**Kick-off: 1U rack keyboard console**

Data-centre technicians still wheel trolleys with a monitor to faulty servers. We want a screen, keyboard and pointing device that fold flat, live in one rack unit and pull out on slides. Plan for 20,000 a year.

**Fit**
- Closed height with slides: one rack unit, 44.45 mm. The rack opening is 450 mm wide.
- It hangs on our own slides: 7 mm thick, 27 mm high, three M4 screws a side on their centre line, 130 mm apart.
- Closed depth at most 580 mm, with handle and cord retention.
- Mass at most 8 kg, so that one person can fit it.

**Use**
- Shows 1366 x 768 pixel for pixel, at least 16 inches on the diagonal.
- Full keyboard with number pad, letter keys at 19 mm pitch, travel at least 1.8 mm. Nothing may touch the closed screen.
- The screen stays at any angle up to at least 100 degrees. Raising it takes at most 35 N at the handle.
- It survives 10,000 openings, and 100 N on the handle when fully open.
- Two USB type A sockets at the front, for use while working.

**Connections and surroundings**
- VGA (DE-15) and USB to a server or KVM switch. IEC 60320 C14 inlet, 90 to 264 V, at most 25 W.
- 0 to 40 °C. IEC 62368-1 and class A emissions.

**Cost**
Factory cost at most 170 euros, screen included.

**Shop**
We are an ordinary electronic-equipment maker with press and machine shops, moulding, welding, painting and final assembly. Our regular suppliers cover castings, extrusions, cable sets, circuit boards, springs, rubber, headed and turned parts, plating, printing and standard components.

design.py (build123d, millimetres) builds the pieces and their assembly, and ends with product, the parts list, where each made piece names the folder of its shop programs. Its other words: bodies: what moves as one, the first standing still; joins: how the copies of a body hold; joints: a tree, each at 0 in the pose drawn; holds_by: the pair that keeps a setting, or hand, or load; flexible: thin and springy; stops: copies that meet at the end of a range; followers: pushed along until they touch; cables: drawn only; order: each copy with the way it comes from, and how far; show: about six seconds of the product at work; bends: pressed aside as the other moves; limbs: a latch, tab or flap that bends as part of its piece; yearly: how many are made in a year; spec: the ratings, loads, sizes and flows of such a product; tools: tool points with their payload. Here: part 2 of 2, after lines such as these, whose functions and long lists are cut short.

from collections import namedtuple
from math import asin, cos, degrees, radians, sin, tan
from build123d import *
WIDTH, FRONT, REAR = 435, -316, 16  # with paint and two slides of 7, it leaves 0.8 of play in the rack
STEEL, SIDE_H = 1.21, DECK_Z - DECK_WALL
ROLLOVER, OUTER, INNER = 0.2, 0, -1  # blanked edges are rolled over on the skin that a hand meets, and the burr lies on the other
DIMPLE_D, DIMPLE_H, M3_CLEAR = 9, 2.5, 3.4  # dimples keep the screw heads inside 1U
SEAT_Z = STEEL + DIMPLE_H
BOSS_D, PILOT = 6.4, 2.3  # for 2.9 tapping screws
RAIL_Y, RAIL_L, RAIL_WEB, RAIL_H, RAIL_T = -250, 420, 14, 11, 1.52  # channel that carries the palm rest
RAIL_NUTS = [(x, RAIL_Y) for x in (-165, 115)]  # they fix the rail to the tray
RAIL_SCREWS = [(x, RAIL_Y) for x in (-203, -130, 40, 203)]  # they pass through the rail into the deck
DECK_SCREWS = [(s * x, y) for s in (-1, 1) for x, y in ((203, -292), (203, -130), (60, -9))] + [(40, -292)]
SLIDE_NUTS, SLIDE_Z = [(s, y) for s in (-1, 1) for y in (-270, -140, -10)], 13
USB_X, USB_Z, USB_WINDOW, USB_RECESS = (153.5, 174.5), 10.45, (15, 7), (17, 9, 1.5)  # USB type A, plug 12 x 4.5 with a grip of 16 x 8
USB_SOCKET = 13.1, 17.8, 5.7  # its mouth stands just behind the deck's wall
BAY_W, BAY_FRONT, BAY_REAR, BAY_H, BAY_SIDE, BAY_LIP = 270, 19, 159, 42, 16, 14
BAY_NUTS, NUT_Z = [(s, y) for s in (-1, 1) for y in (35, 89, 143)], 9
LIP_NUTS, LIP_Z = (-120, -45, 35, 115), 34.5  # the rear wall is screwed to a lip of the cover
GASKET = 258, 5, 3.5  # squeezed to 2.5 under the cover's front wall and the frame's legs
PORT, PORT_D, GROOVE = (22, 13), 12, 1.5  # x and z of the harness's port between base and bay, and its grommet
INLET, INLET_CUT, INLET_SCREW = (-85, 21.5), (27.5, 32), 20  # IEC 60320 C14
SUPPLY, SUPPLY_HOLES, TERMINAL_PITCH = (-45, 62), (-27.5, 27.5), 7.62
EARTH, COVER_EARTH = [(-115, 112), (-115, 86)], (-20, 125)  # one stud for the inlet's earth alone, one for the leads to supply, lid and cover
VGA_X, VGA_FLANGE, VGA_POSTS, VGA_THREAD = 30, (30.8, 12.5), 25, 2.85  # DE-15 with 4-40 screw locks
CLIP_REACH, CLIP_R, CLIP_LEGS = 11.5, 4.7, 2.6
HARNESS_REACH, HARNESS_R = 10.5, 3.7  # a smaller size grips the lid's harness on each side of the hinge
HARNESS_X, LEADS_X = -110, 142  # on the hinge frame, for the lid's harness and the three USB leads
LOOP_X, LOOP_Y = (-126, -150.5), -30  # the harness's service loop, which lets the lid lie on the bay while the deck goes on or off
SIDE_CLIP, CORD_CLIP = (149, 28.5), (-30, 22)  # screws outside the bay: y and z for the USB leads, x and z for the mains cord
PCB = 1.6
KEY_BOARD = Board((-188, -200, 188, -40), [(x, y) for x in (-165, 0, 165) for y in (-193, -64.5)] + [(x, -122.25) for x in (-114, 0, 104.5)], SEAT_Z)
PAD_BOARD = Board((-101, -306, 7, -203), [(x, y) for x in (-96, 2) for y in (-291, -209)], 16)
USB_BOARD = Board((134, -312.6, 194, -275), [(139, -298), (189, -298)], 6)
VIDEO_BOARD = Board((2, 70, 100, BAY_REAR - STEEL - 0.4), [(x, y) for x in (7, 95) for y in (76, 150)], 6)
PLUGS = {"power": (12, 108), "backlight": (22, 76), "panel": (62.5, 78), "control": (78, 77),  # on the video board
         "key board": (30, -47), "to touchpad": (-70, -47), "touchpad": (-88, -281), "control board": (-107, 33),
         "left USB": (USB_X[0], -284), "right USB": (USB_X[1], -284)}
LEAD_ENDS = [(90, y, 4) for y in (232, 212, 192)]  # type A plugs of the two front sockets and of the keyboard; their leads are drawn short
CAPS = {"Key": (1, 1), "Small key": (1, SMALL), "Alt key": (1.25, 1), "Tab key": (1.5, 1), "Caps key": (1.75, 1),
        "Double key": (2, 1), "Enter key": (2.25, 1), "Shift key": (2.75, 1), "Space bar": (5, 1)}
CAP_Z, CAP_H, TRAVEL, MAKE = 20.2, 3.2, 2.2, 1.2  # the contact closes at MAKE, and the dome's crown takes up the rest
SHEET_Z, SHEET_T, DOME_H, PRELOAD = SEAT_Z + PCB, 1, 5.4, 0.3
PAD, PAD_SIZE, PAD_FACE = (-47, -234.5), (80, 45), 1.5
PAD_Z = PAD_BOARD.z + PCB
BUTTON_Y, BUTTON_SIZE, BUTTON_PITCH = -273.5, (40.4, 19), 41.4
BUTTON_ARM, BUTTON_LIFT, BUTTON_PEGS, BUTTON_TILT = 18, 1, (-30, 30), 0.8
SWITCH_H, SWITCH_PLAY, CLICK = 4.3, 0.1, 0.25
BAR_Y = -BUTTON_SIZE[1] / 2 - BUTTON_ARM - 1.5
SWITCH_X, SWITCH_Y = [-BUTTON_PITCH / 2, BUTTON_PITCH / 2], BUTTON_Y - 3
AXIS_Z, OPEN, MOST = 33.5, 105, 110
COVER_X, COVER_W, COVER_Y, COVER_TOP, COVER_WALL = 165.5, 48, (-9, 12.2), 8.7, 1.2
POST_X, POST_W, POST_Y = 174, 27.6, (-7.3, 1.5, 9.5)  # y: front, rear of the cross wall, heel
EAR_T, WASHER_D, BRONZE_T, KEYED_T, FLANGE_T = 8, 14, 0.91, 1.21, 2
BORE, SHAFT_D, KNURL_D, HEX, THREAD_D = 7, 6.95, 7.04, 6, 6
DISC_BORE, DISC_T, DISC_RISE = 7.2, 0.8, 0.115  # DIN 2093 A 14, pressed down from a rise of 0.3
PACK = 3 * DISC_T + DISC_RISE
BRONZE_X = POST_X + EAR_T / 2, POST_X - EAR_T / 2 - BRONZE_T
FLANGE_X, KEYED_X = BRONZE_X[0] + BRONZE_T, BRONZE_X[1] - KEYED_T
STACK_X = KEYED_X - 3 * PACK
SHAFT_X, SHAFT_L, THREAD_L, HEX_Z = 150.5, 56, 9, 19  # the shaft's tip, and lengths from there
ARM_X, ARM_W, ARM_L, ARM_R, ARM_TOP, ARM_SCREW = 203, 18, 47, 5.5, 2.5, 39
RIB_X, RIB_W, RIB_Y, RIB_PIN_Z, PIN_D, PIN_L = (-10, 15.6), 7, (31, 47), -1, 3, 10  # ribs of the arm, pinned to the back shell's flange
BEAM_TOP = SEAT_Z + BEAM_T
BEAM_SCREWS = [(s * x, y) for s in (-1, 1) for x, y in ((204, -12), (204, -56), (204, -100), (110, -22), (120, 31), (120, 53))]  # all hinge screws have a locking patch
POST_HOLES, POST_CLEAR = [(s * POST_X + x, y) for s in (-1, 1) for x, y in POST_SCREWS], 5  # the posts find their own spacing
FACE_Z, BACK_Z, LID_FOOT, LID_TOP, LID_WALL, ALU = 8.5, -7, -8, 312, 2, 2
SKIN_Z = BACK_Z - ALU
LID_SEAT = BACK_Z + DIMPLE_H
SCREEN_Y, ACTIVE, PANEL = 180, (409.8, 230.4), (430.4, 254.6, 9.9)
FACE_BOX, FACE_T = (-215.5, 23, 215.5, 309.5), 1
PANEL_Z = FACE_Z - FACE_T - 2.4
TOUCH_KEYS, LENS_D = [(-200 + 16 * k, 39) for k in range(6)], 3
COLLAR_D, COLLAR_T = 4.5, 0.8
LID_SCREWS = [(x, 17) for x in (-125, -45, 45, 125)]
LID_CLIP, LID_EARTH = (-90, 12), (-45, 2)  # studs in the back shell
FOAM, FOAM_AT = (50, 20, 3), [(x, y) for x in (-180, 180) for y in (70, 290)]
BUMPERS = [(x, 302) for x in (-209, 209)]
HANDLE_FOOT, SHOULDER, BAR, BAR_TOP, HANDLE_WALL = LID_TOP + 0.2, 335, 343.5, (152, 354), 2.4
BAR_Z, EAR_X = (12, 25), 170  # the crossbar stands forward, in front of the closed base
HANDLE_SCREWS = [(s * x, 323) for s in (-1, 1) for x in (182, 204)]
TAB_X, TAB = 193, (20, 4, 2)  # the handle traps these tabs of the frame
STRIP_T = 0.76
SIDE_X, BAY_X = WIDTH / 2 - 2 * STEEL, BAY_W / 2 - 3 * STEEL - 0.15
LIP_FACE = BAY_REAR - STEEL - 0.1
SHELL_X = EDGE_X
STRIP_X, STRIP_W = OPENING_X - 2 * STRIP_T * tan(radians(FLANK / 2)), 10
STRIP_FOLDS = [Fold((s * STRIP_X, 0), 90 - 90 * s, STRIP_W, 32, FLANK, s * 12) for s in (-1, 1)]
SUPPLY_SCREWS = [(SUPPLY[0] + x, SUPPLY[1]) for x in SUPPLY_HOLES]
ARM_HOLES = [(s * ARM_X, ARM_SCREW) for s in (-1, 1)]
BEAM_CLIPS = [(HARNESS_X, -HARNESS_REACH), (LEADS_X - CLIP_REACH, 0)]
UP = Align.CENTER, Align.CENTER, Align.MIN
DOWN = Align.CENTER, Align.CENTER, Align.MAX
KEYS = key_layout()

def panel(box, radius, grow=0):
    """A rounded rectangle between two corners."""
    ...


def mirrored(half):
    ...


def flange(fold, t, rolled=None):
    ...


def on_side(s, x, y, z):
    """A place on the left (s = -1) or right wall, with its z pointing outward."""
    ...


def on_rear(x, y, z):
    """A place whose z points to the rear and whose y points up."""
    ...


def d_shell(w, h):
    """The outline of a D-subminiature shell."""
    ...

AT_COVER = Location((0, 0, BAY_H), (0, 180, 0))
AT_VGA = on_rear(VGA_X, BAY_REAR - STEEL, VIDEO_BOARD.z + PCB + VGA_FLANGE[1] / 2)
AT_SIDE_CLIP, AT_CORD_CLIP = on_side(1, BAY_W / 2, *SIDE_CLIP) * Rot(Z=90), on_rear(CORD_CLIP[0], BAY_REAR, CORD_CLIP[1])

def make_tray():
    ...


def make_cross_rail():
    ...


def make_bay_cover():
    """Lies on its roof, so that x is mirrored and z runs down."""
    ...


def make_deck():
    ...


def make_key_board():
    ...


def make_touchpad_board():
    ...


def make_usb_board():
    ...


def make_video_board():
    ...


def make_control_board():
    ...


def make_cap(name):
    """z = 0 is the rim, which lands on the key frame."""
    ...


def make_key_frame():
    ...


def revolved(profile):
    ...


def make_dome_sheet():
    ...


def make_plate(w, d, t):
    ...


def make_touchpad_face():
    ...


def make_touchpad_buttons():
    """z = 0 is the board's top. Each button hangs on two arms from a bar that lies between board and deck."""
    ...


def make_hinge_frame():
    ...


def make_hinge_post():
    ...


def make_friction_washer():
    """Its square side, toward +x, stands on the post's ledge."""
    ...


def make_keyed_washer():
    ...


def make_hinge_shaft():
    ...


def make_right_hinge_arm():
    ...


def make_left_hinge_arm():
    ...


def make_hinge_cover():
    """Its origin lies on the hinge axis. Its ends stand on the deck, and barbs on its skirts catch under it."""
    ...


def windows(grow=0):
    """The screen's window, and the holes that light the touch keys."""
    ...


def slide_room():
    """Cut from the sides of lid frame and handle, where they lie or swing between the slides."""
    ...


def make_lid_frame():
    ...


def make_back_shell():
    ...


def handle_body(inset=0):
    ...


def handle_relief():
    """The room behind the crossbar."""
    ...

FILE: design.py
def make_handle():
    with BuildPart() as pocket:
        add(handle_body(HANDLE_WALL))
        fillet(pocket.edges() - pocket.edges().group_by(Axis.Z)[0], HANDLE_WALL / 2)
        with Locations(*[(x, y, LID_SEAT) for x, y in HANDLE_SCREWS]):
            Cone(BOSS_D / 2 - 0.2, BOSS_D / 2 + 0.2, 25, align=UP, mode=Mode.SUBTRACT)
        with BuildSketch(Plane.XZ.offset(-BAR)), Locations((0, BAR_Z[0])), GridLocations(40, 0, 7, 1):  # ribs
            Polygon((-0.6, 0), (0.6, 0), (0.8, 15), (-0.8, 15), align=None)
        extrude(amount=20, both=True, mode=Mode.SUBTRACT)
        fillet(pocket.edges(Select.NEW).filter_by_position(Axis.Z, BAR_Z[0] + 1, BAR_Z[1]), HANDLE_WALL / 4)
    with BuildPart() as handle:
        add(handle_body())
        add([pocket.part, handle_relief(), slide_room()], mode=Mode.SUBTRACT)
        with Locations(*[(x, y, LID_SEAT) for x, y in HANDLE_SCREWS]):
            Cone(PILOT / 2 + 0.1, PILOT / 2 - 0.1, 15.5, align=UP, mode=Mode.SUBTRACT)
        with Locations(*[(s * TAB_X, HANDLE_FOOT, BACK_Z) for s in (-1, 1)]):
            Box(TAB[0] + 0.6, 2 * TAB[1], TAB[2], align=UP, mode=Mode.SUBTRACT)
    return handle.part


def make_grip_strip():
    with BuildPart() as strip:
        Box(2 * STRIP_X, STRIP_W, STRIP_T, align=UP)
        chamfer(strip.edges().filter_by(Axis.X).group_by(Axis.Z)[INNER], ROLLOVER)
        add([flange(fold, STRIP_T, INNER) for fold in STRIP_FOLDS])
    return strip.part


def make_face_sheet():
    with BuildPart() as sheet:
        extrude(panel(FACE_BOX, 2) - windows(0.1), amount=FACE_T)
    return sheet.part


def make_foam_pad():
    return make_plate(*FOAM)


# ---------------------------------------------------------------- bought
def make_lcd_module():
    with BuildPart() as module:
        Box(*PANEL, align=DOWN)
        fillet(module.edges().group_by(Axis.Z)[-1], 0.6)  # the fold of its steel bezel
        Box(ACTIVE[0] + 3, ACTIVE[1] + 3, 0.5, align=DOWN, mode=Mode.SUBTRACT)
    return module.part


TERMINALS = [(32, -3.5 + (k - 2) * TERMINAL_PITCH, 17.5) for k in range(5)]  # live, neutral, earth, minus, plus


def make_power_supply():
    with BuildPart() as supply:
        Box(78, 51, 1.5, align=UP)
        with Locations((-7, 0)):
            Box(64, 51, 28, align=UP)
        with Locations((31, TERMINALS[2][1])):
            Box(12, 5 * TERMINAL_PITCH + 1.5, 15, align=UP)
            with GridLocations(0, TERMINAL_PITCH, 1, 6):
                Box(12, 1.5, 23, align=UP)
        with Locations(*TERMINALS):
            Cylinder(2.6, 2.5, align=DOWN)
        with Locations((-7, 0, 28)), GridLocations(8, 8, 6, 4):
            Cylinder(2.5, 2, mode=Mode.SUBTRACT)
        with Locations(*[(x, 0) for x in SUPPLY_HOLES]):
            Cylinder(3 / 2, 2, align=UP, mode=Mode.SUBTRACT)
    return supply.part


INLET_PINS = [(-7, 3), (7, 3), (0, 7)]  # live, neutral, earth


def make_inlet():
    with BuildPart() as inlet:
        with BuildSketch():
            RectangleRounded(31, 36, 2)
            with GridLocations(2 * INLET_SCREW, 0, 2, 1):
                Circle(5)
            make_hull()
        extrude(amount=3)
        with BuildSketch():
            RectangleRounded(INLET_CUT[0] - 0.4, INLET_CUT[1] - 0.4, 2.3)
        extrude(amount=-24)
        with BuildSketch(Plane.XY.offset(3)), Locations((0, 5)):
            Polygon(*mirrored([(12.3, -8.3), (12.3, 3.3), (7.3, 8.3)]), align=None)
        extrude(amount=-16.5, mode=Mode.SUBTRACT)
        with Locations(*[(x, y, -14) for x, y in INLET_PINS]):
            Box(2, 4, 12.5, align=UP)
        with Locations((*INLET_PINS[2], -14)):  # earth makes first
            Box(2, 4, 15.5, align=UP)
        with Locations(*[(x, y, -24) for x, y in INLET_PINS]):
            Box(0.8, 4.8, 8, align=DOWN)
        with Locations((-INLET_SCREW, 0, 3), (INLET_SCREW, 0, 3)):
            CounterSinkHole(M3_CLEAR / 2, 6.8 / 2, counter_sink_angle=90)
        with BuildSketch(Plane.XY.offset(3)), Locations((0, -10.2)):  # fuse drawer
            Rectangle(24, 8)
            Rectangle(23, 7, mode=Mode.SUBTRACT)
        extrude(amount=-1.5, mode=Mode.SUBTRACT)
    return inlet.part


def make_vga_socket():
    """z = 0 is the face of its flange; the contacts are left out"""
    with BuildPart() as socket:
        Box(*VGA_FLANGE, 9, align=DOWN)
        extrude(d_shell(16.9, 7.9), amount=6, dir=(0, 0, 1))
        with GridLocations(VGA_POSTS, 0, 2, 1):
            Hole(VGA_THREAD / 2, 7)
    return socket.part


def make_screw_lock():
    with BuildPart() as lock:
        with BuildSketch():
            RegularPolygon(4.75 / 2, 6, major_radius=False)
        extrude(amount=4.8)
        Cylinder(VGA_THREAD / 2, 6, align=DOWN)
        with Locations((0, 0, 4.8)):
            Hole(VGA_THREAD / 2, 3.8)
    return lock.part


def make_usb_socket():
    """USB type A. Its mouth lies at y = 0 and faces -y; it stands on z = 0, and the contacts are left out"""
    w, d, h = USB_SOCKET
    with BuildPart() as socket:
        Box(w, d, h, align=(Align.CENTER, Align.MIN, Align.MIN))
        with Locations((0, 0, 0.3)):
            Box(w - 0.6, 12, h - 0.6, align=(Align.CENTER, Align.MIN, Align.MIN), mode=Mode.SUBTRACT)
        with Locations((0, 3.6, h / 2 + 1)):
            Box(11.1, 9, 1.8, align=(Align.CENTER, Align.MIN, Align.CENTER))
    return socket.part


def make_usb_plug():
    """USB type A. The lead enters at the origin, and the shell points to -x."""
    with BuildPart() as usb:
        with BuildSketch(Plane.YZ):
            RectangleRounded(16, 8, 2.4)
        extrude(amount=-28)
        with BuildSketch(Plane.YZ.offset(-28)):
            RectangleRounded(12, 4.5, 0.5)
            with Locations((0, 1)):
                Rectangle(11.4, 1.9, mode=Mode.SUBTRACT)
        extrude(amount=-12)
    return usb.part


def make_disc_spring():
    """The outer edge stands on z = 0."""
    return revolved([(WASHER_D / 2, 0), (WASHER_D / 2, DISC_T), (DISC_BORE / 2, DISC_T + DISC_RISE), (DISC_BORE / 2, DISC_RISE)])


def make_switch_body():
    with BuildPart() as body:
        Box(6, 6, 3.5, align=UP)
        with GridLocations(7.4, 4.5, 2, 2):
            Box(1.6, 0.7, 0.3, align=UP)
        with Locations((0, 0, 3.5)):
            Cylinder(1.85, 1.3, align=DOWN, mode=Mode.SUBTRACT)
    return body.part


def make_switch_button():
    return revolved([(0, 2.7), (1.75, 2.7), (1.75, SWITCH_H), (0, SWITCH_H)])


def make_screw(d, length, head_d, head_h):
    with BuildPart() as screw:
        Cylinder(head_d / 2, head_h, align=UP)
        fillet(screw.edges().sort_by(Axis.Z)[-1], 0.7 * head_h)
        Cylinder(d / 2, length, align=DOWN)
        with BuildSketch(Plane.XY.offset(head_h)):
            RegularPolygon(1, 6, major_radius=False)
        extrude(amount=-1, mode=Mode.SUBTRACT)
    return screw.part


def make_ring(bore, d, z0, z1):
    return revolved([(bore / 2, z0), (d / 2, z0), (d / 2, z1), (bore / 2, z1)])


def make_clinch_nut(thread, shank, d, h):
    return revolved([(thread / 2, -0.9), (shank / 2, -0.9), (shank / 2, 0), (d / 2, 0), (d / 2, h), (thread / 2, h)])


def make_nut(thread, flats, h, locked=0):
    with BuildPart() as nut:
        with BuildSketch():
            RegularPolygon(flats / 2, 6, major_radius=False)
        extrude(amount=h)
        if locked:
            Cylinder(flats / 2 - 0.3, locked, align=UP)
        Hole(thread / 2)
    return nut.part


LUG_T, LUG_NECK, BARREL = 0.75, 7, 3.3


def make_ring_terminal():
    with BuildPart() as terminal:
        with BuildSketch():
            Circle(8 / 2)
            with Locations((LUG_NECK / 2 - 0.1, 0)):
                Rectangle(LUG_NECK - 0.2, 0.85 * BARREL)
            Circle(4.3 / 2, mode=Mode.SUBTRACT)
        extrude(amount=LUG_T)
        with BuildSketch(Plane.YZ.offset(LUG_NECK - 0.8)), Locations((0, BARREL / 2)):
            Circle(BARREL / 2)
            Circle(BARREL / 2 - LUG_T, mode=Mode.SUBTRACT)
        extrude(amount=4.8)
    return terminal.part


def make_terminal_sleeve():
    with BuildPart() as sleeve:
        with BuildSketch(Plane.YZ.offset(LUG_NECK)), Locations((0, BARREL / 2)):
            Circle(4.3 / 2)
            Circle(BARREL / 2 + 0.03, mode=Mode.SUBTRACT)
        extrude(amount=10)
        fillet(sleeve.edges().filter_by(GeomType.CIRCLE).group_by(Axis.X)[-1].sort_by(SortBy.RADIUS)[-1], 0.2)
    return sleeve.part


def make_spring_pin(d, length):
    with BuildPart() as pin:
        with Locations((0, 0, -length / 2)):
            Cylinder(d / 2, length)
            chamfer(pin.edges().filter_by(GeomType.CIRCLE), 0.6, 0.3)
            Cylinder(0.3 * d, length, mode=Mode.SUBTRACT)
        with Locations((0, -d / 2, -length / 2)):
            Box(0.12 * d, d, length, mode=Mode.SUBTRACT)
    return pin.part


def make_cable_clip(reach=CLIP_REACH, outer=CLIP_R):
    """Drawn shut; the harness runs along y above the origin."""
    t, w, end, bend = 1.2, 10, reach + 5, 1.6
    r, upper = outer - t / 2, CLIP_LEGS - t / 2
    fall = asin((outer - upper - bend) / (r + bend))
    x = (r + bend) * cos(fall)
    with BuildPart() as clip:
        with BuildLine(Plane.XZ) as path:
            Line((end, t / 2), (0, t / 2))
            CenterArc((0, outer), r, -90, -270 - degrees(fall))
            CenterArc((x, upper + bend), bend, 180 - degrees(fall), 90 + degrees(fall))
            Line((x, upper), (end, upper))
        with BuildSketch(Plane((end, 0, t / 2), (0, 1, 0), (-1, 0, 0))):
            Rectangle(w, t)
        sweep(path=path.line)
        with Locations((reach, 0)):
            Cylinder(4.4 / 2, 10, mode=Mode.SUBTRACT)
        fillet(clip.edges().filter_by(Axis.Z).group_by(Axis.X)[-1], 4)
    return clip.part


def make_harness_clip():
    return make_cable_clip(HARNESS_REACH, HARNESS_R)


def make_light_pipe():
    with BuildPart() as pipe:
        Cylinder(LENS_D / 2, 2.2, align=DOWN)
        with Locations((0, 0, -FACE_T)):
            Cylinder(COLLAR_D / 2, COLLAR_T, align=DOWN)
    return pipe.part


def make_lock_washer():
    with BuildPart() as washer:
        add(make_ring(4.1, 7.6, 0, 0.9))
        with Locations((3, 0)):
            Box(3, 0.3, 2, mode=Mode.SUBTRACT)
    return washer.part


def make_toothed_washer():
    """It lies under an earth lug and bites into the sheet; drawn flat, at the height of its twisted teeth"""
    with BuildPart() as washer:
        add(make_ring(4.3, 8, 0, 0.8))
        with PolarLocations(4, 11):
            Box(2, 0.6, 2, mode=Mode.SUBTRACT)
    return washer.part

def make_grommet():
    with BuildPart() as grommet:
        with Locations((0, 0, 1), (0, 0, -GROOVE - 1)):
            Cylinder(16 / 2, 2)
        fillet(grommet.edges(), 0.8)
        Cylinder(PORT_D / 2, GROOVE, align=DOWN)
        Hole(8 / 2)
        fillet(grommet.edges().filter_by(GeomType.CIRCLE).filter_by(lambda edge: abs(edge.radius - 8 / 2) < 0.01), 0.4)
    return grommet.part


LID = Location((0, 0, AXIS_Z), (180 - OPEN, 0, 0))
AT_INLET = on_rear(INLET[0], BAY_REAR, INLET[1])
AT_SUPPLY = Location((*SUPPLY, SEAT_Z), 180)
FLIP = Rot(180, 0, 0)
# Earth studs: place on the sheet's far face, the sheet's thickness, and the headings of the lugs
EARTH_STUDS = [(Pos(*EARTH[0]), STEEL, [0]), (Pos(*EARTH[1]), STEEL, [0, -90, 45]),
               (Location((*COVER_EARTH, BAY_H), (0, 180, 0)), STEEL, [0]), (LID * Location((*LID_EARTH, SKIN_Z), 180), ALU, [0])]

LUGS = [at * Location((0, 0, t + 0.8 + LUG_T * k), turn) for at, t, lugs in EARTH_STUDS for k, turn in enumerate(lugs)]
AT_LID_CLIP = LID * Pos(*LID_CLIP, BACK_Z)
CLIPS = [Location((*BEAM_CLIPS[0], BEAM_TOP), 180), Location((*BEAM_CLIPS[1], BEAM_TOP), 90), AT_SIDE_CLIP, AT_CORD_CLIP, AT_LID_CLIP]
# The packs lie turn about; the first has its outer edge on the keyed washer
DISCS = [Pos(Z=KEYED_X - p * PACK - k * DISC_T) * FLIP if p != 1 else Pos(Z=KEYED_X - 2 * PACK + (2 - k) * DISC_T) for p in range(3) for k in range(3)]
HINGES = [LID * on_side(s, 0, 0, 0) for s in (-1, 1)]

if __name__ == "__main__":
    caps = {name: make_cap(name) for name in CAPS}
    keys = {name: [Location((x, y, CAP_Z), turn) * caps[name] for x, y, turn in KEYS[name]] for name in CAPS}
    post, shaft, cover, bronze, keyed, disc = make_hinge_post(), make_hinge_shaft(), make_hinge_cover(), make_friction_washer(), make_keyed_washer(), make_disc_spring()
    hinge_washer, hinge_nut = make_ring(6.4, 12, 0, 1.6), make_nut(THREAD_D, 10, 5.2, locked=7)
    tapping, m3, m4 = make_screw(2.9, 9.5, 5.5, 2.4), {n: make_screw(3, n, 5.7, 1.65) for n in (3, 5, 8)}, {n: make_screw(4, n, 7.6, 2.2) for n in (8, 12)}
    stud, washer, lock_washer, m4_nut, clip = Cylinder(4 / 2, 10, align=UP), make_ring(4.3, 9, 0, 0.8), make_lock_washer(), make_nut(4, 7, 3.2), make_cable_clip()
    sunk_screw = revolved([(0, 0), (3.35, 0), (1.5, -1.86), (1.5, -8), (0, -8)])
    pin, toothed_washer, screw_lock, usb_plug = make_spring_pin(PIN_D, PIN_L), make_toothed_washer(), make_screw_lock(), make_usb_plug()
    usb_socket = make_usb_socket()
    foam, bumper = make_foam_pad(), revolved([(0, 0), (3, 0), (2.5, -2), (0, -2)])
    slide_nut, nut, terminal, sleeve = make_clinch_nut(4, 5.4, 7.9, 2), make_clinch_nut(3, 4.2, 6.3, 1.5), make_ring_terminal(), make_terminal_sleeve()
    standoff = {board.z: make_ring(3, 4.2, 0, board.z) for board in (PAD_BOARD, USB_BOARD, VIDEO_BOARD)}
    switch, switch_button, lens, harness_clip = make_switch_body(), make_switch_button(), make_light_pipe(), make_harness_clip()
    assembly = Compound(children=[
        Location() * make_tray(),  # Tray-1
        Location() * make_deck(),  # Deck-1
        Pos(Z=SEAT_Z) * make_cross_rail(),  # Cross rail-1
        AT_COVER * make_bay_cover(),  # Bay cover-1
        Pos(0, BAY_FRONT + STEEL / 2, STEEL) * Box(*GASKET, align=UP),  # Gasket-1
        Pos(Z=KEY_BOARD.z) * make_key_board(),  # Key board-1
        Pos(Z=SHEET_Z) * make_dome_sheet(),  # Dome sheet-1
        Location() * make_key_frame(),  # Key frame-1
        *keys["Key"],  # Key
        *keys["Small key"],  # Small key
        *keys["Alt key"],  # Alt key
        *keys["Tab key"],  # Tab key
        *keys["Caps key"],  # Caps key
        *keys["Double key"],  # Double key
        *keys["Enter key"],  # Enter key
        *keys["Shift key"],  # Shift key
        *keys["Space bar"],  # Space bar
        Pos(Z=PAD_BOARD.z) * make_touchpad_board(),  # Touchpad board-1
        Pos(*PAD, PAD_Z) * make_touchpad_face(),  # Touchpad face-1
        Pos(PAD[0], BUTTON_Y, PAD_Z) * make_touchpad_buttons(),  # Touchpad buttons-1
        *[Pos(PAD[0] + x, SWITCH_Y, PAD_Z) * switch for x in SWITCH_X],  # Switch body
        *[Pos(PAD[0] + x, SWITCH_Y, PAD_Z) * switch_button for x in SWITCH_X],  # Switch button
        Pos(Z=USB_BOARD.z) * make_usb_board(),  # USB board-1
        *[Pos(x, USB_BOARD.box[1] - 0.4, USB_BOARD.z + PCB) * usb_socket for x in USB_X],  # USB socket
        Pos(Z=VIDEO_BOARD.z) * make_video_board(),  # Video board-1
        AT_VGA * make_vga_socket(),  # VGA socket-1
        *[AT_VGA * Pos(s * VGA_POSTS / 2, 0, STEEL) * screw_lock for s in (-1, 1)],  # Screw lock
        *[Pos(*end) * usb_plug for end in LEAD_ENDS[:2]],  # Front USB plug
        Pos(*LEAD_ENDS[2]) * usb_plug,  # Keyboard plug-1
        AT_SUPPLY * make_power_supply(),  # Power supply-1
        AT_INLET * make_inlet(),  # Mains inlet-1
        on_rear(PORT[0], BAY_FRONT + GROOVE, PORT[1]) * make_grommet(),  # Grommet-1
        *[at * stud for at, t, lugs in EARTH_STUDS],  # Earth stud
        *[at * Pos(Z=t) * toothed_washer for at, t, lugs in EARTH_STUDS],  # Toothed washer
        *[at * terminal for at in LUGS],  # Ring terminal
        *[at * sleeve for at in LUGS],  # Terminal sleeve
        *[at * Pos(Z=t + 0.8 + LUG_T * len(lugs)) * lock_washer for at, t, lugs in EARTH_STUDS],  # Lock washer
        *[at * Pos(Z=t + 1.7 + LUG_T * len(lugs)) * m4_nut for at, t, lugs in EARTH_STUDS],  # Earth nut
        *[at * Location((0, -CLIP_REACH, 0), 90) * clip for at in CLIPS[1:4]],  # Cable clip
        *[at * Location((0, -HARNESS_REACH, 0), 90) * harness_clip for at in (CLIPS[0], AT_LID_CLIP)],  # Harness clip
        *[at * Pos(Z=CLIP_LEGS) * washer for at in CLIPS],  # Clip washer
        *[at * Pos(Z=CLIP_LEGS + 0.8) * m4[8] for at in CLIPS[:4]],  # Clip screw
        *[at * Pos(Z=-STEEL) * FLIP * slide_nut for at in CLIPS[2:4]],  # Wall nut
        AT_LID_CLIP * Pos(Z=-ALU) * stud,  # Clip stud-1
        AT_LID_CLIP * Pos(Z=CLIP_LEGS + 0.8) * m4_nut,  # Clip nut-1
        Pos(Z=SEAT_Z) * make_hinge_frame(),  # Hinge frame-1
        *[Pos(s * POST_X, 0, AXIS_Z) * post for s in (-1, 1)],  # Hinge post
        *[on_side(s, x, 0, AXIS_Z) * Rot(Z=90 - 90 * s) * bronze for s in (-1, 1) for x in BRONZE_X],  # Friction washer
        *[at * Pos(Z=SHAFT_X) * shaft for at in HINGES],  # Hinge shaft
        *[at * Pos(Z=KEYED_X) * keyed for at in HINGES],  # Keyed washer
        *[at * place * disc for at in HINGES for place in DISCS],  # Disc spring
        *[at * Pos(Z=STACK_X) * FLIP * hinge_washer for at in HINGES],  # Hinge washer
        *[at * Pos(Z=STACK_X - 1.6) * FLIP * hinge_nut for at in HINGES],  # Hinge nut
        *[LID * on_side(s, SHELL_X + 2 * ALU, y, RIB_PIN_Z) * pin for s in (-1, 1) for y in RIB_Y],  # Arm pin
        LID * Pos(-ARM_X, 0) * make_left_hinge_arm(),  # Left hinge arm-1
        LID * Pos(ARM_X, 0) * make_right_hinge_arm(),  # Right hinge arm-1
        *[Pos(s * COVER_X, 0, AXIS_Z) * cover for s in (-1, 1)],  # Hinge cover
        LID * make_lid_frame(),  # Lid frame-1
        LID * Pos(Z=SKIN_Z) * make_back_shell(),  # Back shell-1
        LID * Pos(0, SCREEN_Y, PANEL_Z) * make_lcd_module(),  # LCD module-1
        LID * Pos(Z=FACE_Z - FACE_T) * make_face_sheet(),  # Face sheet-1
        LID * Pos(Z=PANEL_Z - PCB) * make_control_board(),  # Control board-1
        *[LID * Pos(x, y, FACE_Z) * lens for x, y in TOUCH_KEYS],  # Light pipe
        *[LID * Pos(x, y, BACK_Z) * foam for x, y in FOAM_AT],  # Foam pad
        *[LID * Pos(x, y, FACE_Z) * FLIP * bumper for x, y in BUMPERS],  # Bumper
        LID * make_handle(),  # Handle-1
        LID * Location((0, BAR + 0.08, sum(BAR_Z) / 2), (90, 0, 0)) * make_grip_strip(),  # Grip strip-1
        *[on_side(s, WIDTH / 2 - STEEL, y, SLIDE_Z) * FLIP * slide_nut for s, y in SLIDE_NUTS],  # Slide nut
        *[on_side(s, BAY_X + STEEL, y, NUT_Z) * FLIP * nut for s, y in BAY_NUTS],  # Bay nut
        *[on_rear(x, LIP_FACE - STEEL, LIP_Z) * FLIP * nut for x in LIP_NUTS],  # Lip nut
        *[Pos(x, y, SEAT_Z + RAIL_T) * nut for x, y in RAIL_NUTS],  # Rail nut
        *[AT_INLET * Pos(s * INLET_SCREW, 0, -STEEL) * FLIP * nut for s in (-1, 1)],  # Inlet nut
        *[Pos(x, y) * standoff[PAD_BOARD.z] for x, y in PAD_BOARD.screws],  # Touchpad standoff
        *[Pos(x, y) * standoff[USB_BOARD.z] for x, y in USB_BOARD.screws],  # USB standoff
        *[Pos(x, y) * standoff[VIDEO_BOARD.z] for x, y in VIDEO_BOARD.screws],  # Video standoff
        *[Pos(x, y, b.z + PCB) * m3[5] for b in (PAD_BOARD, USB_BOARD, VIDEO_BOARD) for x, y in b.screws],  # Board screw
        *[Pos(x, y, DIMPLE_H) * FLIP * tapping for x, y in DECK_SCREWS + RAIL_SCREWS],  # Deck screw
        *[Pos(x, y, DIMPLE_H) * FLIP * tapping for x, y in KEY_BOARD.screws],  # Keyboard screw
        *[LID * Pos(x, y, LID_SEAT - ALU) * FLIP * tapping for x, y in LID_SCREWS + HANDLE_SCREWS],  # Lid screw
        *[LID * Pos(x, y, LID_SEAT - ALU) * FLIP * m3[8] for x, y in ARM_HOLES],  # Arm screw
        *[Pos(x, y, DIMPLE_H) * FLIP * m3[5] for x, y in BEAM_SCREWS],  # Frame screw
        *[Pos(x, y, DIMPLE_H) * FLIP * m3[5] for x, y in RAIL_NUTS],  # Rail screw
        *[Pos(x, y, DIMPLE_H) * FLIP * m4[12] for x, y in POST_HOLES],  # Post screw
        *[Pos(x, y, DIMPLE_H) * FLIP * m3[3] for x, y in SUPPLY_SCREWS],  # Supply screw
        *[AT_INLET * Pos(s * INLET_SCREW, 0, 3) * sunk_screw for s in (-1, 1)],  # Inlet screw
        *[on_side(s, BAY_W / 2, y, NUT_Z) * m3[5] for s, y in BAY_NUTS],  # Bay screw
        *[on_rear(x, BAY_REAR, LIP_Z) * m3[5] for x in LIP_NUTS],  # Lip screw
    ])


def copies(name, count):
    return [f"{name}-{k + 1}" for k in range(count)]


def made(name, material, finish):
    return {name: {"folder": name.lower().replace(" ", "_"), "material": material, "finish": finish}}


def put(names, way, travel=30):
    return {"put": names.split(", ") if isinstance(names, str) else names, "from": way, "travel": travel}


def earth_stack(stud, *lugs):
    return [f"Toothed washer-{stud}", *[f"Ring terminal-{k}, Terminal sleeve-{k}" for k in lugs], f"Lock washer-{stud}", f"Earth nut-{stud}"]


def clip_stack(k):
    clips = ["Harness clip-1", *copies("Cable clip", 3), "Harness clip-2"]
    return [clips[k - 1], f"Clip washer-{k}", f"Clip screw-{k}" if k < len(CLIPS) else "Clip nut-1"]


def hinge_steps(k, arm, outboard, inboard):
    stack = [f"Friction washer-{2 * k - 1}", f"Hinge post-{k}", f"Friction washer-{2 * k}", f"Keyed washer-{k}",
             *copies("Disc spring", k * len(DISCS))[-len(DISCS):], f"Hinge washer-{k}", f"Hinge nut-{k}"]
    return [{"put": [f"Hinge shaft-{k}"]}, put(arm, outboard), *[put(copy, inboard, 45) for copy in stack], put(f"Hinge cover-{k}", Z)]


def rounded(radius, *corners):
    """Places along a way whose corners are rounded; data leads bend at four diameters or more."""
    way = Wire(FilletPolyline(*corners, radius=radius).edges())
    count = round(1.5 * way.length / radius)
    return [tuple(way @ (k / count)) for k in range(count + 1)]


def cable(d, colour, *points):
    """Points are (body, place); the cable runs through each toward the next."""
    spots = [Vector(p) for _, p in points]
    ways = [(spots[min(k + 1, len(spots) - 1)] - spots[max(k - 1, 0)]).normalized() for k in range(len(spots))]
    return {"d": d, "finish": f"{colour} plastic", "through": [[body, list(p), list(way)] for (body, _), p, way in zip(points, spots, ways)]}


def base(*spots):
    return [("base", p) for p in spots]


def on_lid(*spots):
    return [("lid", (LID * Pos(*p)).position) for p in spots]


def plug(name, board, dy=0):
    return PLUGS[name][0], PLUGS[name][1] + dy, board.z + PCB


def from_video_board(name, dy, dz):
    x, y, z = plug(name, VIDEO_BOARD)
    return base(*rounded(12, (x, y, z), (x, y, 25), (PORT[0] - dy, 42, PORT[1] + dz), (PORT[0] - dy, 32, PORT[1] + dz)))


def harness(dy, dz):
    """From the bay through a clip, round a service loop under the deck, up into the left hinge cover, and along the hinge axis, where it twists, to a clip in the lid."""
    low, turn_x, x = BEAM_TOP + HARNESS_R, -136.5, LID_CLIP[0]
    r, high = (AXIS_Z - low) / 2 - dz, (LID_CLIP[1] - HARNESS_REACH + dy, BACK_Z + HARNESS_R - dz)
    out, back = LOOP_X[0] - dy, LOOP_X[1] + dy
    loop = [(HARNESS_X, dy), (out, dy), (out, LOOP_Y + dy), (back, LOOP_Y + dy), (back, -dz)]
    return [*base(*rounded(14, (PORT[0] - dy, 26, PORT[1] + dz), (PORT[0] - dy, dy, PORT[1] + dz), (HARNESS_X + 10, dy, low + dz)),
                  *rounded(r - 0.6, *[(*corner, low + dz) for corner in loop], (turn_x - r, dy, AXIS_Z - dz), (turn_x + 6, dy, AXIS_Z - dz))),
            *on_lid(*[(x + k, *high) for k in (-12, 0, 6)])]


def to_panel(x, dy):
    """Behind the panel the cores lie flat, side by side, up to their sockets."""
    y = LID_CLIP[1] - HARNESS_REACH + dy
    return on_lid(*rounded(12, (LID_CLIP[0] + 11, y, -2), (x, y, -2), (x, SCREEN_Y - PANEL[1] / 2, -3)))


def to_server(end, dx, dz, *corners):
    """From the base through a clip, along the bay's side through another, and on to a plug."""
    low, side, (x, y, z) = (LEADS_X + dx, BEAM_TOP + CLIP_R + dz), (BAY_W / 2 + CLIP_R + dx, SIDE_CLIP[1] - CLIP_REACH + dz), LEAD_ENDS[end]
    return base(*rounded(16, *corners, (low[0], -22, low[1]), (low[0], REAR + 5, low[1])), (low[0], 40, low[1]), (side[0], SIDE_CLIP[0] - 25, side[1]),
                *rounded(16, (side[0], SIDE_CLIP[0] - 10, side[1]), (side[0], y - 20, side[1]), (x + 25, y, z), (x, y, z)))


def lug(k, beyond=0):
    return "lid" if k == len(LUGS) - 1 else "base", (LUGS[k] * Pos(LUG_NECK + 3 + beyond, 0, BARREL / 2)).position


INLET_TABS = [(AT_INLET * Pos(x, y, -31)).position for x, y in INLET_PINS]
SCREW_TOPS = [tuple((AT_SUPPLY * Pos(*p)).position) for p in TERMINALS]
TOUCHPAD_LEAD = [plug("to touchpad", KEY_BOARD), (-75, -47, 14), (-100, -48, 14), (-185, -48, 13), (-195, -60, 12), (-195, -80, 12), (-195, -215, 12), (-190, -235, 17.5), (-180, -265, 17.5),
                 (-150, -281, 11), (-95, -281, 8), (*PLUGS["touchpad"], PAD_BOARD.z)]
X, Y, Z = [1, 0, 0], [0, 1, 0], [0, 0, 1]
LEFT, FORE, BELOW = [-1, 0, 0], [0, -1, 0], [0, 0, -1]
OUT = list(Plane(LID).z_dir)
BEHIND, ALONG = [-v for v in OUT], list(Plane(LID).y_dir)
ALL_KEYS = [(copy, [x, y, CAP_Z]) for name in KEYS for copy, (x, y, _) in zip(copies(name, len(KEYS[name])), KEYS[name])]

STANDOFFS = copies("Touchpad standoff", 4) + copies("USB standoff", 2) + copies("Video standoff", 4)
TRAY_STUDS, SHELL_STUDS, ARMS = ["Earth stud-1", "Earth stud-2"], ["Earth stud-4", "Clip stud-1"], ["Left hinge arm-1", "Right hinge arm-1"]
BLACK, PAINT = "#222326 plastic", "#222326 paint"
BUTTONS = ["left button", "right button"]

product = {
    "name": "1U rack LCD keyboard console",
    "yearly": 20000,
    "pieces": {
        **made("Tray", "galvanised steel DX51D", PAINT), **made("Bay cover", "galvanised steel DX51D", "zinc steel"),
        **made("Cross rail", "galvanised steel DX51D", "zinc steel"),
        **made("Back shell", "aluminium 5052-H32", PAINT), **made("Grip strip", "aluminium 5052-H32", "aluminium"),
        **made("Deck", "PC-ABS V0", BLACK), **made("Lid frame", "PC-ABS V0", BLACK), **made("Hinge cover", "PC-ABS V0", BLACK),
        **made("Handle", "PA6-GF30", BLACK), **made("Key frame", "acetal (POM)", "black plastic"), **made("Dome sheet", "silicone", "grey rubber"),
        **{k: v for name in CAPS for k, v in made(name, "ABS", "#35363a plastic").items()},
        **made("Touchpad buttons", "ABS", BLACK), **made("Touchpad face", "PC", BLACK),
        **made("Face sheet", "PC", "#303134 plastic"), **made("Foam pad", "foam", "black foam"),

        **{k: v for name in ("Key", "Touchpad", "USB", "Video", "Control") for k, v in made(f"{name} board", "FR4", "green plastic").items()},
        **made("Hinge frame", "structural steel S355", "zinc steel"), **made("Hinge post", "zinc", "zinc"),
        **made("Left hinge arm", "zinc", "zinc"), **made("Right hinge arm", "zinc", "zinc"), **made("Hinge shaft", "steel C45", "steel"),
        **made("Friction washer", "phosphor bronze", "bronze"), **made("Keyed washer", "steel C45", "steel"),
        "Disc spring": {"bought": "disc spring DIN 2093 A, 14 x 7.2 x 0.8, 797 N", "material": "spring steel 51CrV4", "finish": "blackened steel", "grams": 0.71},
        "Hinge washer": {"bought": "ISO7089 M6"}, "Hinge nut": {"bought": "ISO7040 M6"},
        # The module is a glass cell in a steel pan; its sockets, and the supply's terminal cover, are left out
        "LCD module": {"bought": "TFT LCD module 18.5 inch 1366 x 768, LVDS, LED backlight, 10 W", "finish": "#58585d plastic", "material": "glass", "grams": 1290},
        "Power supply": {"bought": "enclosed power supply 12 V 25 W, 2.1 A, 78 x 51 x 28", "material": "aluminium", "finish": "aluminium", "grams": 170,
                         "threads": [{"male": False, "d": 3, "pitch": 0.5, "from": [x, 0, 0], "to": [x, 0, 2]} for x in SUPPLY_HOLES]},
        "Mains inlet": {"bought": "IEC appliance inlet C14, 10 A, with fuse, screwed, 4.8 mm tabs", "material": "pa6", "finish": "black plastic", "grams": 18},  # holds a 5 x 20 fuse, T2A
        **{name: {"bought": "tactile switch 6 x 6 x 4.3, surface mount, 1 N", "material": "pa6", "finish": "black plastic", "grams": grams}
           for name, grams in (("Switch body", 0.25), ("Switch button", 0.03))},
        "VGA socket": {"bought": "D-sub socket DE-15, right angle, 4-40 inserts, board locks", "material": "pa6", "finish": "blue plastic", "grams": 7,
                       "threads": [{"male": False, "d": VGA_THREAD, "pitch": 0.635, "from": [s * VGA_POSTS / 2, 0, 0], "to": [s * VGA_POSTS / 2, 0, -7]} for s in (-1, 1)]},
        "USB socket": {"bought": "USB 3 socket, type A, right angle, through-hole, straight rim", "material": "zinc steel", "finish": "zinc steel", "grams": 3},
        "Screw lock": {"bought": "D-sub screw lock 4-40, hexagon 4.75 x 4.8", "material": "zinc steel", "finish": "zinc steel", "grams": 0.8,
                       "threads": [{"male": True, "d": VGA_THREAD, "pitch": 0.635, "from": [0, 0, 0], "to": [0, 0, -6]}]},
        **{name: {"bought": f"USB plug, type A, moulded on a shielded {kind} lead of 2 m", "material": "pvc", "finish": "black plastic", "grams": 8}
           for name, kind in (("Front USB plug", "USB 3"), ("Keyboard plug", "USB 2"))},
        "Gasket": {"bought": "EMI gasket, conductive fabric over foam, 5 x 3.5, self-adhesive", "material": "foam", "finish": "grey foam", "grams": 1.5},
        "Grommet": {"bought": "rubber grommet for a 12 mm hole, 12 x 8, 1.5 mm panel", "material": "rubber", "finish": "black rubber", "grams": 0.9, "flexible": True},
        **{name: {"bought": "crimp ring terminal M4, red, 0.5-1.5 mm2", "material": material, "finish": finish, "grams": grams}
           for name, material, finish, grams in (("Ring terminal", "copper, tinned", "tin", 0.56), ("Terminal sleeve", "pvc", "red plastic", 0.08))},
        "Arm pin": {"bought": "slotted spring pin ISO 8752 3 x 10, heavy duty, 6.32 kN", "material": "spring steel", "finish": "blackened steel", "grams": 0.3},
        "Cable clip": {"bought": "nylon P-clip 7 mm, 10 wide, M4, black", "material": "pa6", "finish": "black plastic", "grams": 0.7, "flexible": True},
        "Harness clip": {"bought": "nylon P-clip 5 mm, 10 wide, M4, black", "material": "pa6", "finish": "black plastic", "grams": 0.6, "flexible": True},
        "Light pipe": {"bought": "round light pipe 3 x 2.2 with collar", "material": "pc", "finish": "clear", "grams": 0.02},
        "Bumper": {"bought": "FOOT 6x2"},
        **{f"{use} {kind}": {"bought": size} for use in ("Earth", "Clip") for kind, size in (("stud", "STUD M4x10"), ("nut", "ISO4032 M4"))},
        "Clip washer": {"bought": "ISO7089 M4"},
        "Toothed washer": {"bought": "toothed lock washer M4, DIN 6797 A, 4.3 x 8", "material": "zinc steel", "finish": "zinc steel", "grams": 0.1},
        "Lock washer": {"bought": "spring lock washer M4, DIN 127 B, 4.1 x 7.6 x 0.9", "material": "zinc steel", "finish": "zinc steel", "grams": 0.2},
        **{f"{name} nut": {"bought": "CLINCH M4"} for name in ("Slide", "Wall")}, **{f"{name} nut": {"bought": "CLINCH M3"} for name in ("Bay", "Lip", "Inlet", "Rail")},
        **{f"{name} standoff": {"bought": f"STANDOFF M3x{board.z}"} for name, board in (("Touchpad", PAD_BOARD), ("USB", USB_BOARD), ("Video", VIDEO_BOARD))},
        **{f"{name} screw": {"bought": "TAPPING 2.9x9.5"} for name in ("Deck", "Keyboard", "Lid")},
        **{f"{name} screw": {"bought": "ISO7380 M3x5"} for name in ("Board", "Frame", "Rail", "Bay", "Lip")},
        "Post screw": {"bought": "ISO7380 M4x12"}, "Clip screw": {"bought": "ISO7380 M4x8"}, "Arm screw": {"bought": "ISO7380 M3x8"}, "Inlet screw": {"bought": "ISO10642 M3x8"},
        "Supply screw": {"bought": "ISO7380 M3x3"},  # no screw may enter the supply by more than 2
    },
    "bodies": {
        "base": ["Tray-1"],
        "lid": ["Lid frame-1", "Back shell-1", "LCD module-1", "Face sheet-1", "Control board-1", "Handle-1", "Grip strip-1", *copies("Foam pad", 4), *copies("Bumper", 2), *copies("Light pipe", 6),
                *[copy for name in ("Hinge shaft", "Keyed washer", "Hinge washer", "Hinge nut", "Arm screw") for copy in copies(name, 2)],
                *copies("Disc spring", 2 * len(DISCS)), *ARMS, *copies("Arm pin", 4), *copies("Lid screw", 8),
                *SHELL_STUDS, *clip_stack(5), "Toothed washer-4", "Ring terminal-6", "Terminal sleeve-6", "Lock washer-4", "Earth nut-4"],
        **{copy: [copy] for copy in copies("Switch button", 2) + [copy for copy, _ in ALL_KEYS]},
    },
    "joins": [
        # Self-clinching nuts, studs and standoffs, drawn without their grooves
        *[[copy, "Tray-1", "press"] for copy in STANDOFFS + copies("Slide nut", 6) + copies("Bay nut", 6) + copies("Inlet nut", 2) + TRAY_STUDS + ["Wall nut-2"]],
        *[[copy, "Bay cover-1", "press"] for copy in copies("Lip nut", 4) + ["Wall nut-1", "Earth stud-3"]],
        *[[copy, "Cross rail-1", "press"] for copy in copies("Rail nut", 2)], *[[copy, "Back shell-1", "press"] for copy in SHELL_STUDS],
        *[[arm, shaft, "press"] for arm, shaft in zip(ARMS, copies("Hinge shaft", 2))],
        *[[copy, seat, "press"] for k, copy in enumerate(copies("Arm pin", 4)) for seat in (ARMS[k // 2], "Back shell-1")],
        *[[copy, "Deck-1", "snap"] for copy in copies("Hinge cover", 2)],
        *[[copy, "Key frame-1", "snap"] for copy, _ in ALL_KEYS],
        *[[copy, "Touchpad board-1", "solder"] for copy in copies("Switch body", 2)], ["VGA socket-1", "Video board-1", "solder"],
        *[[copy, "USB board-1", "solder"] for copy in copies("USB socket", 2)],
        # Double-sided tape, whose thickness is left out
        *[[copy, "Back shell-1", "glue"] for copy in copies("Foam pad", 4)],
        *[[copy, "Face sheet-1", "glue"] for copy in copies("Bumper", 2) + ["Lid frame-1"]],
        ["Control board-1", "Lid frame-1", "glue"], ["Grip strip-1", "Handle-1", "glue"], ["Touchpad face-1", "Touchpad board-1", "glue"], ["Gasket-1", "Tray-1", "glue"],
    ],
    "joints": [
        # The left hinge is named for both: they hold and stop the lid alike
        {"name": "lid", "type": "hinge", "on": "base", "moves": "lid", "at": [0, 0, AXIS_Z], "axis": X, "range": [OPEN - MOST, OPEN], "holds_by": ["Friction washer-2", "Keyed washer-1"]},
        # A dome holds no setting but returns its cap, and a wide cap can tilt as well as slide
        *[{"name": copy, "type": "slide", "on": "base", "moves": copy, "at": at, "axis": BELOW, "range": [0, TRAVEL], "holds_by": ["Dome sheet-1", copy]} for copy, at in ALL_KEYS],
        *[{"name": copy, "type": "slide", "on": "base", "moves": copy, "at": [PAD[0] + x, SWITCH_Y, PAD_Z + SWITCH_H], "axis": BELOW, "range": [0, CLICK]}
          for copy, x in zip(copies("Switch button", 2), SWITCH_X)],
    ],
    "limbs": [{"name": name, "of": "Touchpad buttons-1", "box": [[x - BUTTON_PITCH / 2, BAR_Y + 2, 0], [x + BUTTON_PITCH / 2, BUTTON_SIZE[1], 6]],
               "at": [PAD[0] + x, BUTTON_Y + BAR_Y + 2, PAD_Z + BUTTON_LIFT + 0.5], "axis": LEFT, "range": [0, BUTTON_TILT]} for name, x in zip(BUTTONS, SWITCH_X)],
    "followers": [{"joint": copy, "between": [copy, name], "toward": -1} for copy, name in zip(copies("Switch button", 2), BUTTONS)],
    "stops": [{"joint": "lid", "at": OPEN - MOST, "between": [ARMS[0], "Hinge post-1"]}, {"joint": "lid", "at": OPEN, "between": ["Bumper-1", "Deck-1"]},
              *[{"joint": copy, "at": at, "between": [copy, "Key frame-1"]} for copy, _ in ALL_KEYS for at in (0, TRAVEL)]],
    "bends": [["Dome sheet-1", copy] for copy, _ in ALL_KEYS],
    "cables": [  # a lead of several cores is one line, or two for supply and return, and its plugs are left out
        cable(2, "brown", *base(INLET_TABS[0], (-78, 116, 25), (-80, 98, 30), (-78, 83, 31), SCREW_TOPS[0])),
        cable(2, "blue", *base(INLET_TABS[1], (-92, 116, 25), (-92, 90, 25), (-88, 74, 24), SCREW_TOPS[1])),
        cable(2, "green", *base(INLET_TABS[2], (-85, 119, 28), (-84, 112, 14)), lug(0, 15), lug(0)),
        cable(2, "green", lug(1), lug(1, 11), *base((-92, 76, 12), (-88, 66, 22), SCREW_TOPS[2])),
        cable(2, "green", lug(3), lug(3, 11), *base((-75, 101, 6), (-30, 100, 8), (-15, 120, 10), (-40, 142, 18), (-56, 132, 32)), lug(4, 13), lug(4)),  # long enough to lay the cover aside
        cable(1.6, "green", lug(2), lug(2, 10), *base((-108, 55, 12), (-85, 29, 9), (-10, 31, 8), (10, 40, 10), (20, 36, 14)), *harness(0, 1.9), lug(5, 11), lug(5)),
        *[cable(1.6, colour, *base(SCREW_TOPS[k], (-89 - k, SCREW_TOPS[k][1], 23), (-110 + 4 * k, 25 + k, 30 - 2 * k), (-10, 25 + k, 30 - 2 * k), (2, 100, 32 - 2 * k), plug("power", VIDEO_BOARD, dy)))
          for k, colour, dy in ((3, "black", 1.25), (4, "red", -1.25))],
        cable(3, "black", *from_video_board("panel", 0, -1.1), *harness(0, -1.1), *to_panel(-66, 0)),  # LVDS, a bundle of micro-coaxial cores
        cable(2, "white", *from_video_board("backlight", -1.6, 0.9), *harness(-1.6, 0.9), *to_panel(-62, -1.6)),
        cable(2, "black", *from_video_board("control", 1.6, 0.9), *harness(1.6, 0.9),
              *on_lid(*rounded(8, (-80, 2, -3), (-70, 2, -3), (-70, 26, -3), (-100, 32, -3)), (*PLUGS["control board"], PANEL_Z - PCB))),
        # The jackets of the USB leads end short of their boards, where only the loose cores bend
        cable(4, "blue", *base(plug("left USB", USB_BOARD), (155, -284, 14), (168, -278, 17.4), (184, -263, 17.6), (190, -240, 17.6), (193, -220, 12)),
              *to_server(0, 1, -2, (194, -205, 9.5), (194, -22, 9.5))),
        cable(4, "blue", *base(plug("right USB", USB_BOARD), (175, -284, 14), (183, -278, 17.4), (193, -263, 17.6), (195, -240, 17.6), (195, -220, 16)),
              *to_server(1, 1, 2, (194, -205, 13.5), (194, -22, 13.5))),
        cable(3, "grey", *base(plug("key board", KEY_BOARD), (30, -47, 13), (32, -41, 17.4), (36, -33, 17.5), (48, -24, 14)), *to_server(2, -2, 0, (62, -22, 11.5))),
        *[cable(1.6, colour, *base(*[(x + d, y + d, z) for x, y, z in TOUCHPAD_LEAD])) for colour, d in (("red", -0.8), ("black", 0.8))],
    ],
    "order": [
        {"put": ["Tray-1"]}, put(STANDOFFS + TRAY_STUDS, BELOW), put(copies("Inlet nut", 2) + ["Wall nut-2"], FORE, 10),
        put(copies("Slide nut", 6)[:3] + copies("Bay nut", 6)[:3], X, 10), put(copies("Slide nut", 6)[3:] + copies("Bay nut", 6)[3:], LEFT, 10),
        {"group": "rail", "steps": [{"put": ["Cross rail-1"]}, put(copies("Rail nut", 2), Z)]},
        put("Gasket-1", Z), put("Hinge frame-1", Z), put("@rail", Z), put(copies("Frame screw", len(BEAM_SCREWS)) + copies("Rail screw", 2), BELOW),
        {"group": "keyboard", "steps": [{"put": ["Key frame-1"]}, put([copy for copy, _ in ALL_KEYS], Z), put("Dome sheet-1", BELOW), put("Key board-1", BELOW)]},
        put("@keyboard", Z), put(copies("Keyboard screw", 9), BELOW),
        {"group": "touchpad", "steps": [{"put": ["Touchpad board-1"]}, put("Switch body-1, Switch button-1", Z), put("Switch body-2, Switch button-2", Z), put("Touchpad face-1, Touchpad buttons-1", Z)]},
        {"group": "video", "steps": [{"put": ["Video board-1"]}, put("VGA socket-1", Z)]},
        {"group": "usb", "steps": [{"put": ["USB board-1"]}, put(copies("USB socket", 2), Z)]},
        put("@touchpad", Z), put("@usb", Z), {"put": ["@video"], "path": [[0, -8, 0], [0, 0, 50]]}, put(copies("Screw lock", 2), Y), put(copies("Board screw", 10), Z),
        put("Power supply-1", Z, 50), put(copies("Supply screw", 2), BELOW), put("Mains inlet-1", Y, 50), put(copies("Inlet screw", 2), Y),
        {"group": "hinge 1", "steps": hinge_steps(1, ARMS[0], LEFT, X)}, {"group": "hinge 2", "steps": hinge_steps(2, ARMS[1], X, LEFT)},
        {"group": "screen", "steps": [{"put": ["Lid frame-1"]}, put("LCD module-1, Control board-1", BEHIND), put(copies("Light pipe", 6), OUT), put("Face sheet-1", OUT), put(copies("Bumper", 2), OUT)]},
        {"group": "lid", "steps": [{"put": ["Back shell-1"]}, put(SHELL_STUDS, BEHIND), put(copies("Foam pad", 4), OUT), put("@hinge 1", OUT, 40), put("@hinge 2", OUT, 40),
                                   put(copies("Arm screw", 2), BEHIND), put(copies("Arm pin", 4)[:2], LEFT), put(copies("Arm pin", 4)[2:], X),
                                   *[put(copy, OUT) for copy in earth_stack(4, 6) + clip_stack(5)], put("@screen", OUT, 50), put("Handle-1", OUT, 40), put(copies("Lid screw", 8), BEHIND),
                                   {"put": ["Grip strip-1"], "path": [[-3 * v for v in ALONG], [40 * v for v in OUT]]}]},
        # The finished lid is held over the hinge frame while its harness and the other leads are laid, and lies on the bay while the deck goes on
        put(copies("Front USB plug", 2) + ["Keyboard plug-1"], Z), *[put(copy, Z) for copy in earth_stack(1, 1) + earth_stack(2, 2, 3, 4) + clip_stack(1) + clip_stack(2)],
        {"group": "cover", "steps": [{"put": ["Bay cover-1"]}, put(copies("Lip nut", 4), FORE, 10), put("Wall nut-1", LEFT, 10), put("Earth stud-3", Z),
                                     *[put(copy, BELOW) for copy in earth_stack(3, 5)]]},
        put("Grommet-1", Z), put("@cover", Z, 50), put(copies("Bay screw", 6)[:3], LEFT), put(copies("Bay screw", 6)[3:], X), put(copies("Lip screw", 4), Y),
        *[put(copy, X) for copy in clip_stack(3)], *[put(copy, Y) for copy in clip_stack(4)],
        put("Deck-1", Z), put(copies("Deck screw", len(DECK_SCREWS + RAIL_SCREWS)), BELOW), put("@lid", Z, 50), put(copies("Post screw", 4), BELOW),
    ],
    "show": [{"move": {"lid": OPEN}, "seconds": 1.6}, {"move": {"lid": 0}, "seconds": 1.6}, {"light": True, "seconds": 0.6},
             *[{"move": {copy: depth}, "seconds": 0.2} for copy in ("Key-30", "Key-16", "Space bar-1", "Enter key-1") for depth in (TRAVEL, 0)],
             *[{"move": {BUTTONS[0]: angle}, "seconds": 0.3} for angle in (BUTTON_TILT, 0)]],
    # The latch that holds it in the rack, and its release, belong to the rail kit, which is left out
    "spec": {"volts": 230, "watts": 20, "loads": [{"joint": "lid", "newtons": 100}], "mates": [["Mains inlet-1", "C14"]], "swap": {"pull": FORE, "grip": "Handle-1", "tools": False}},
}
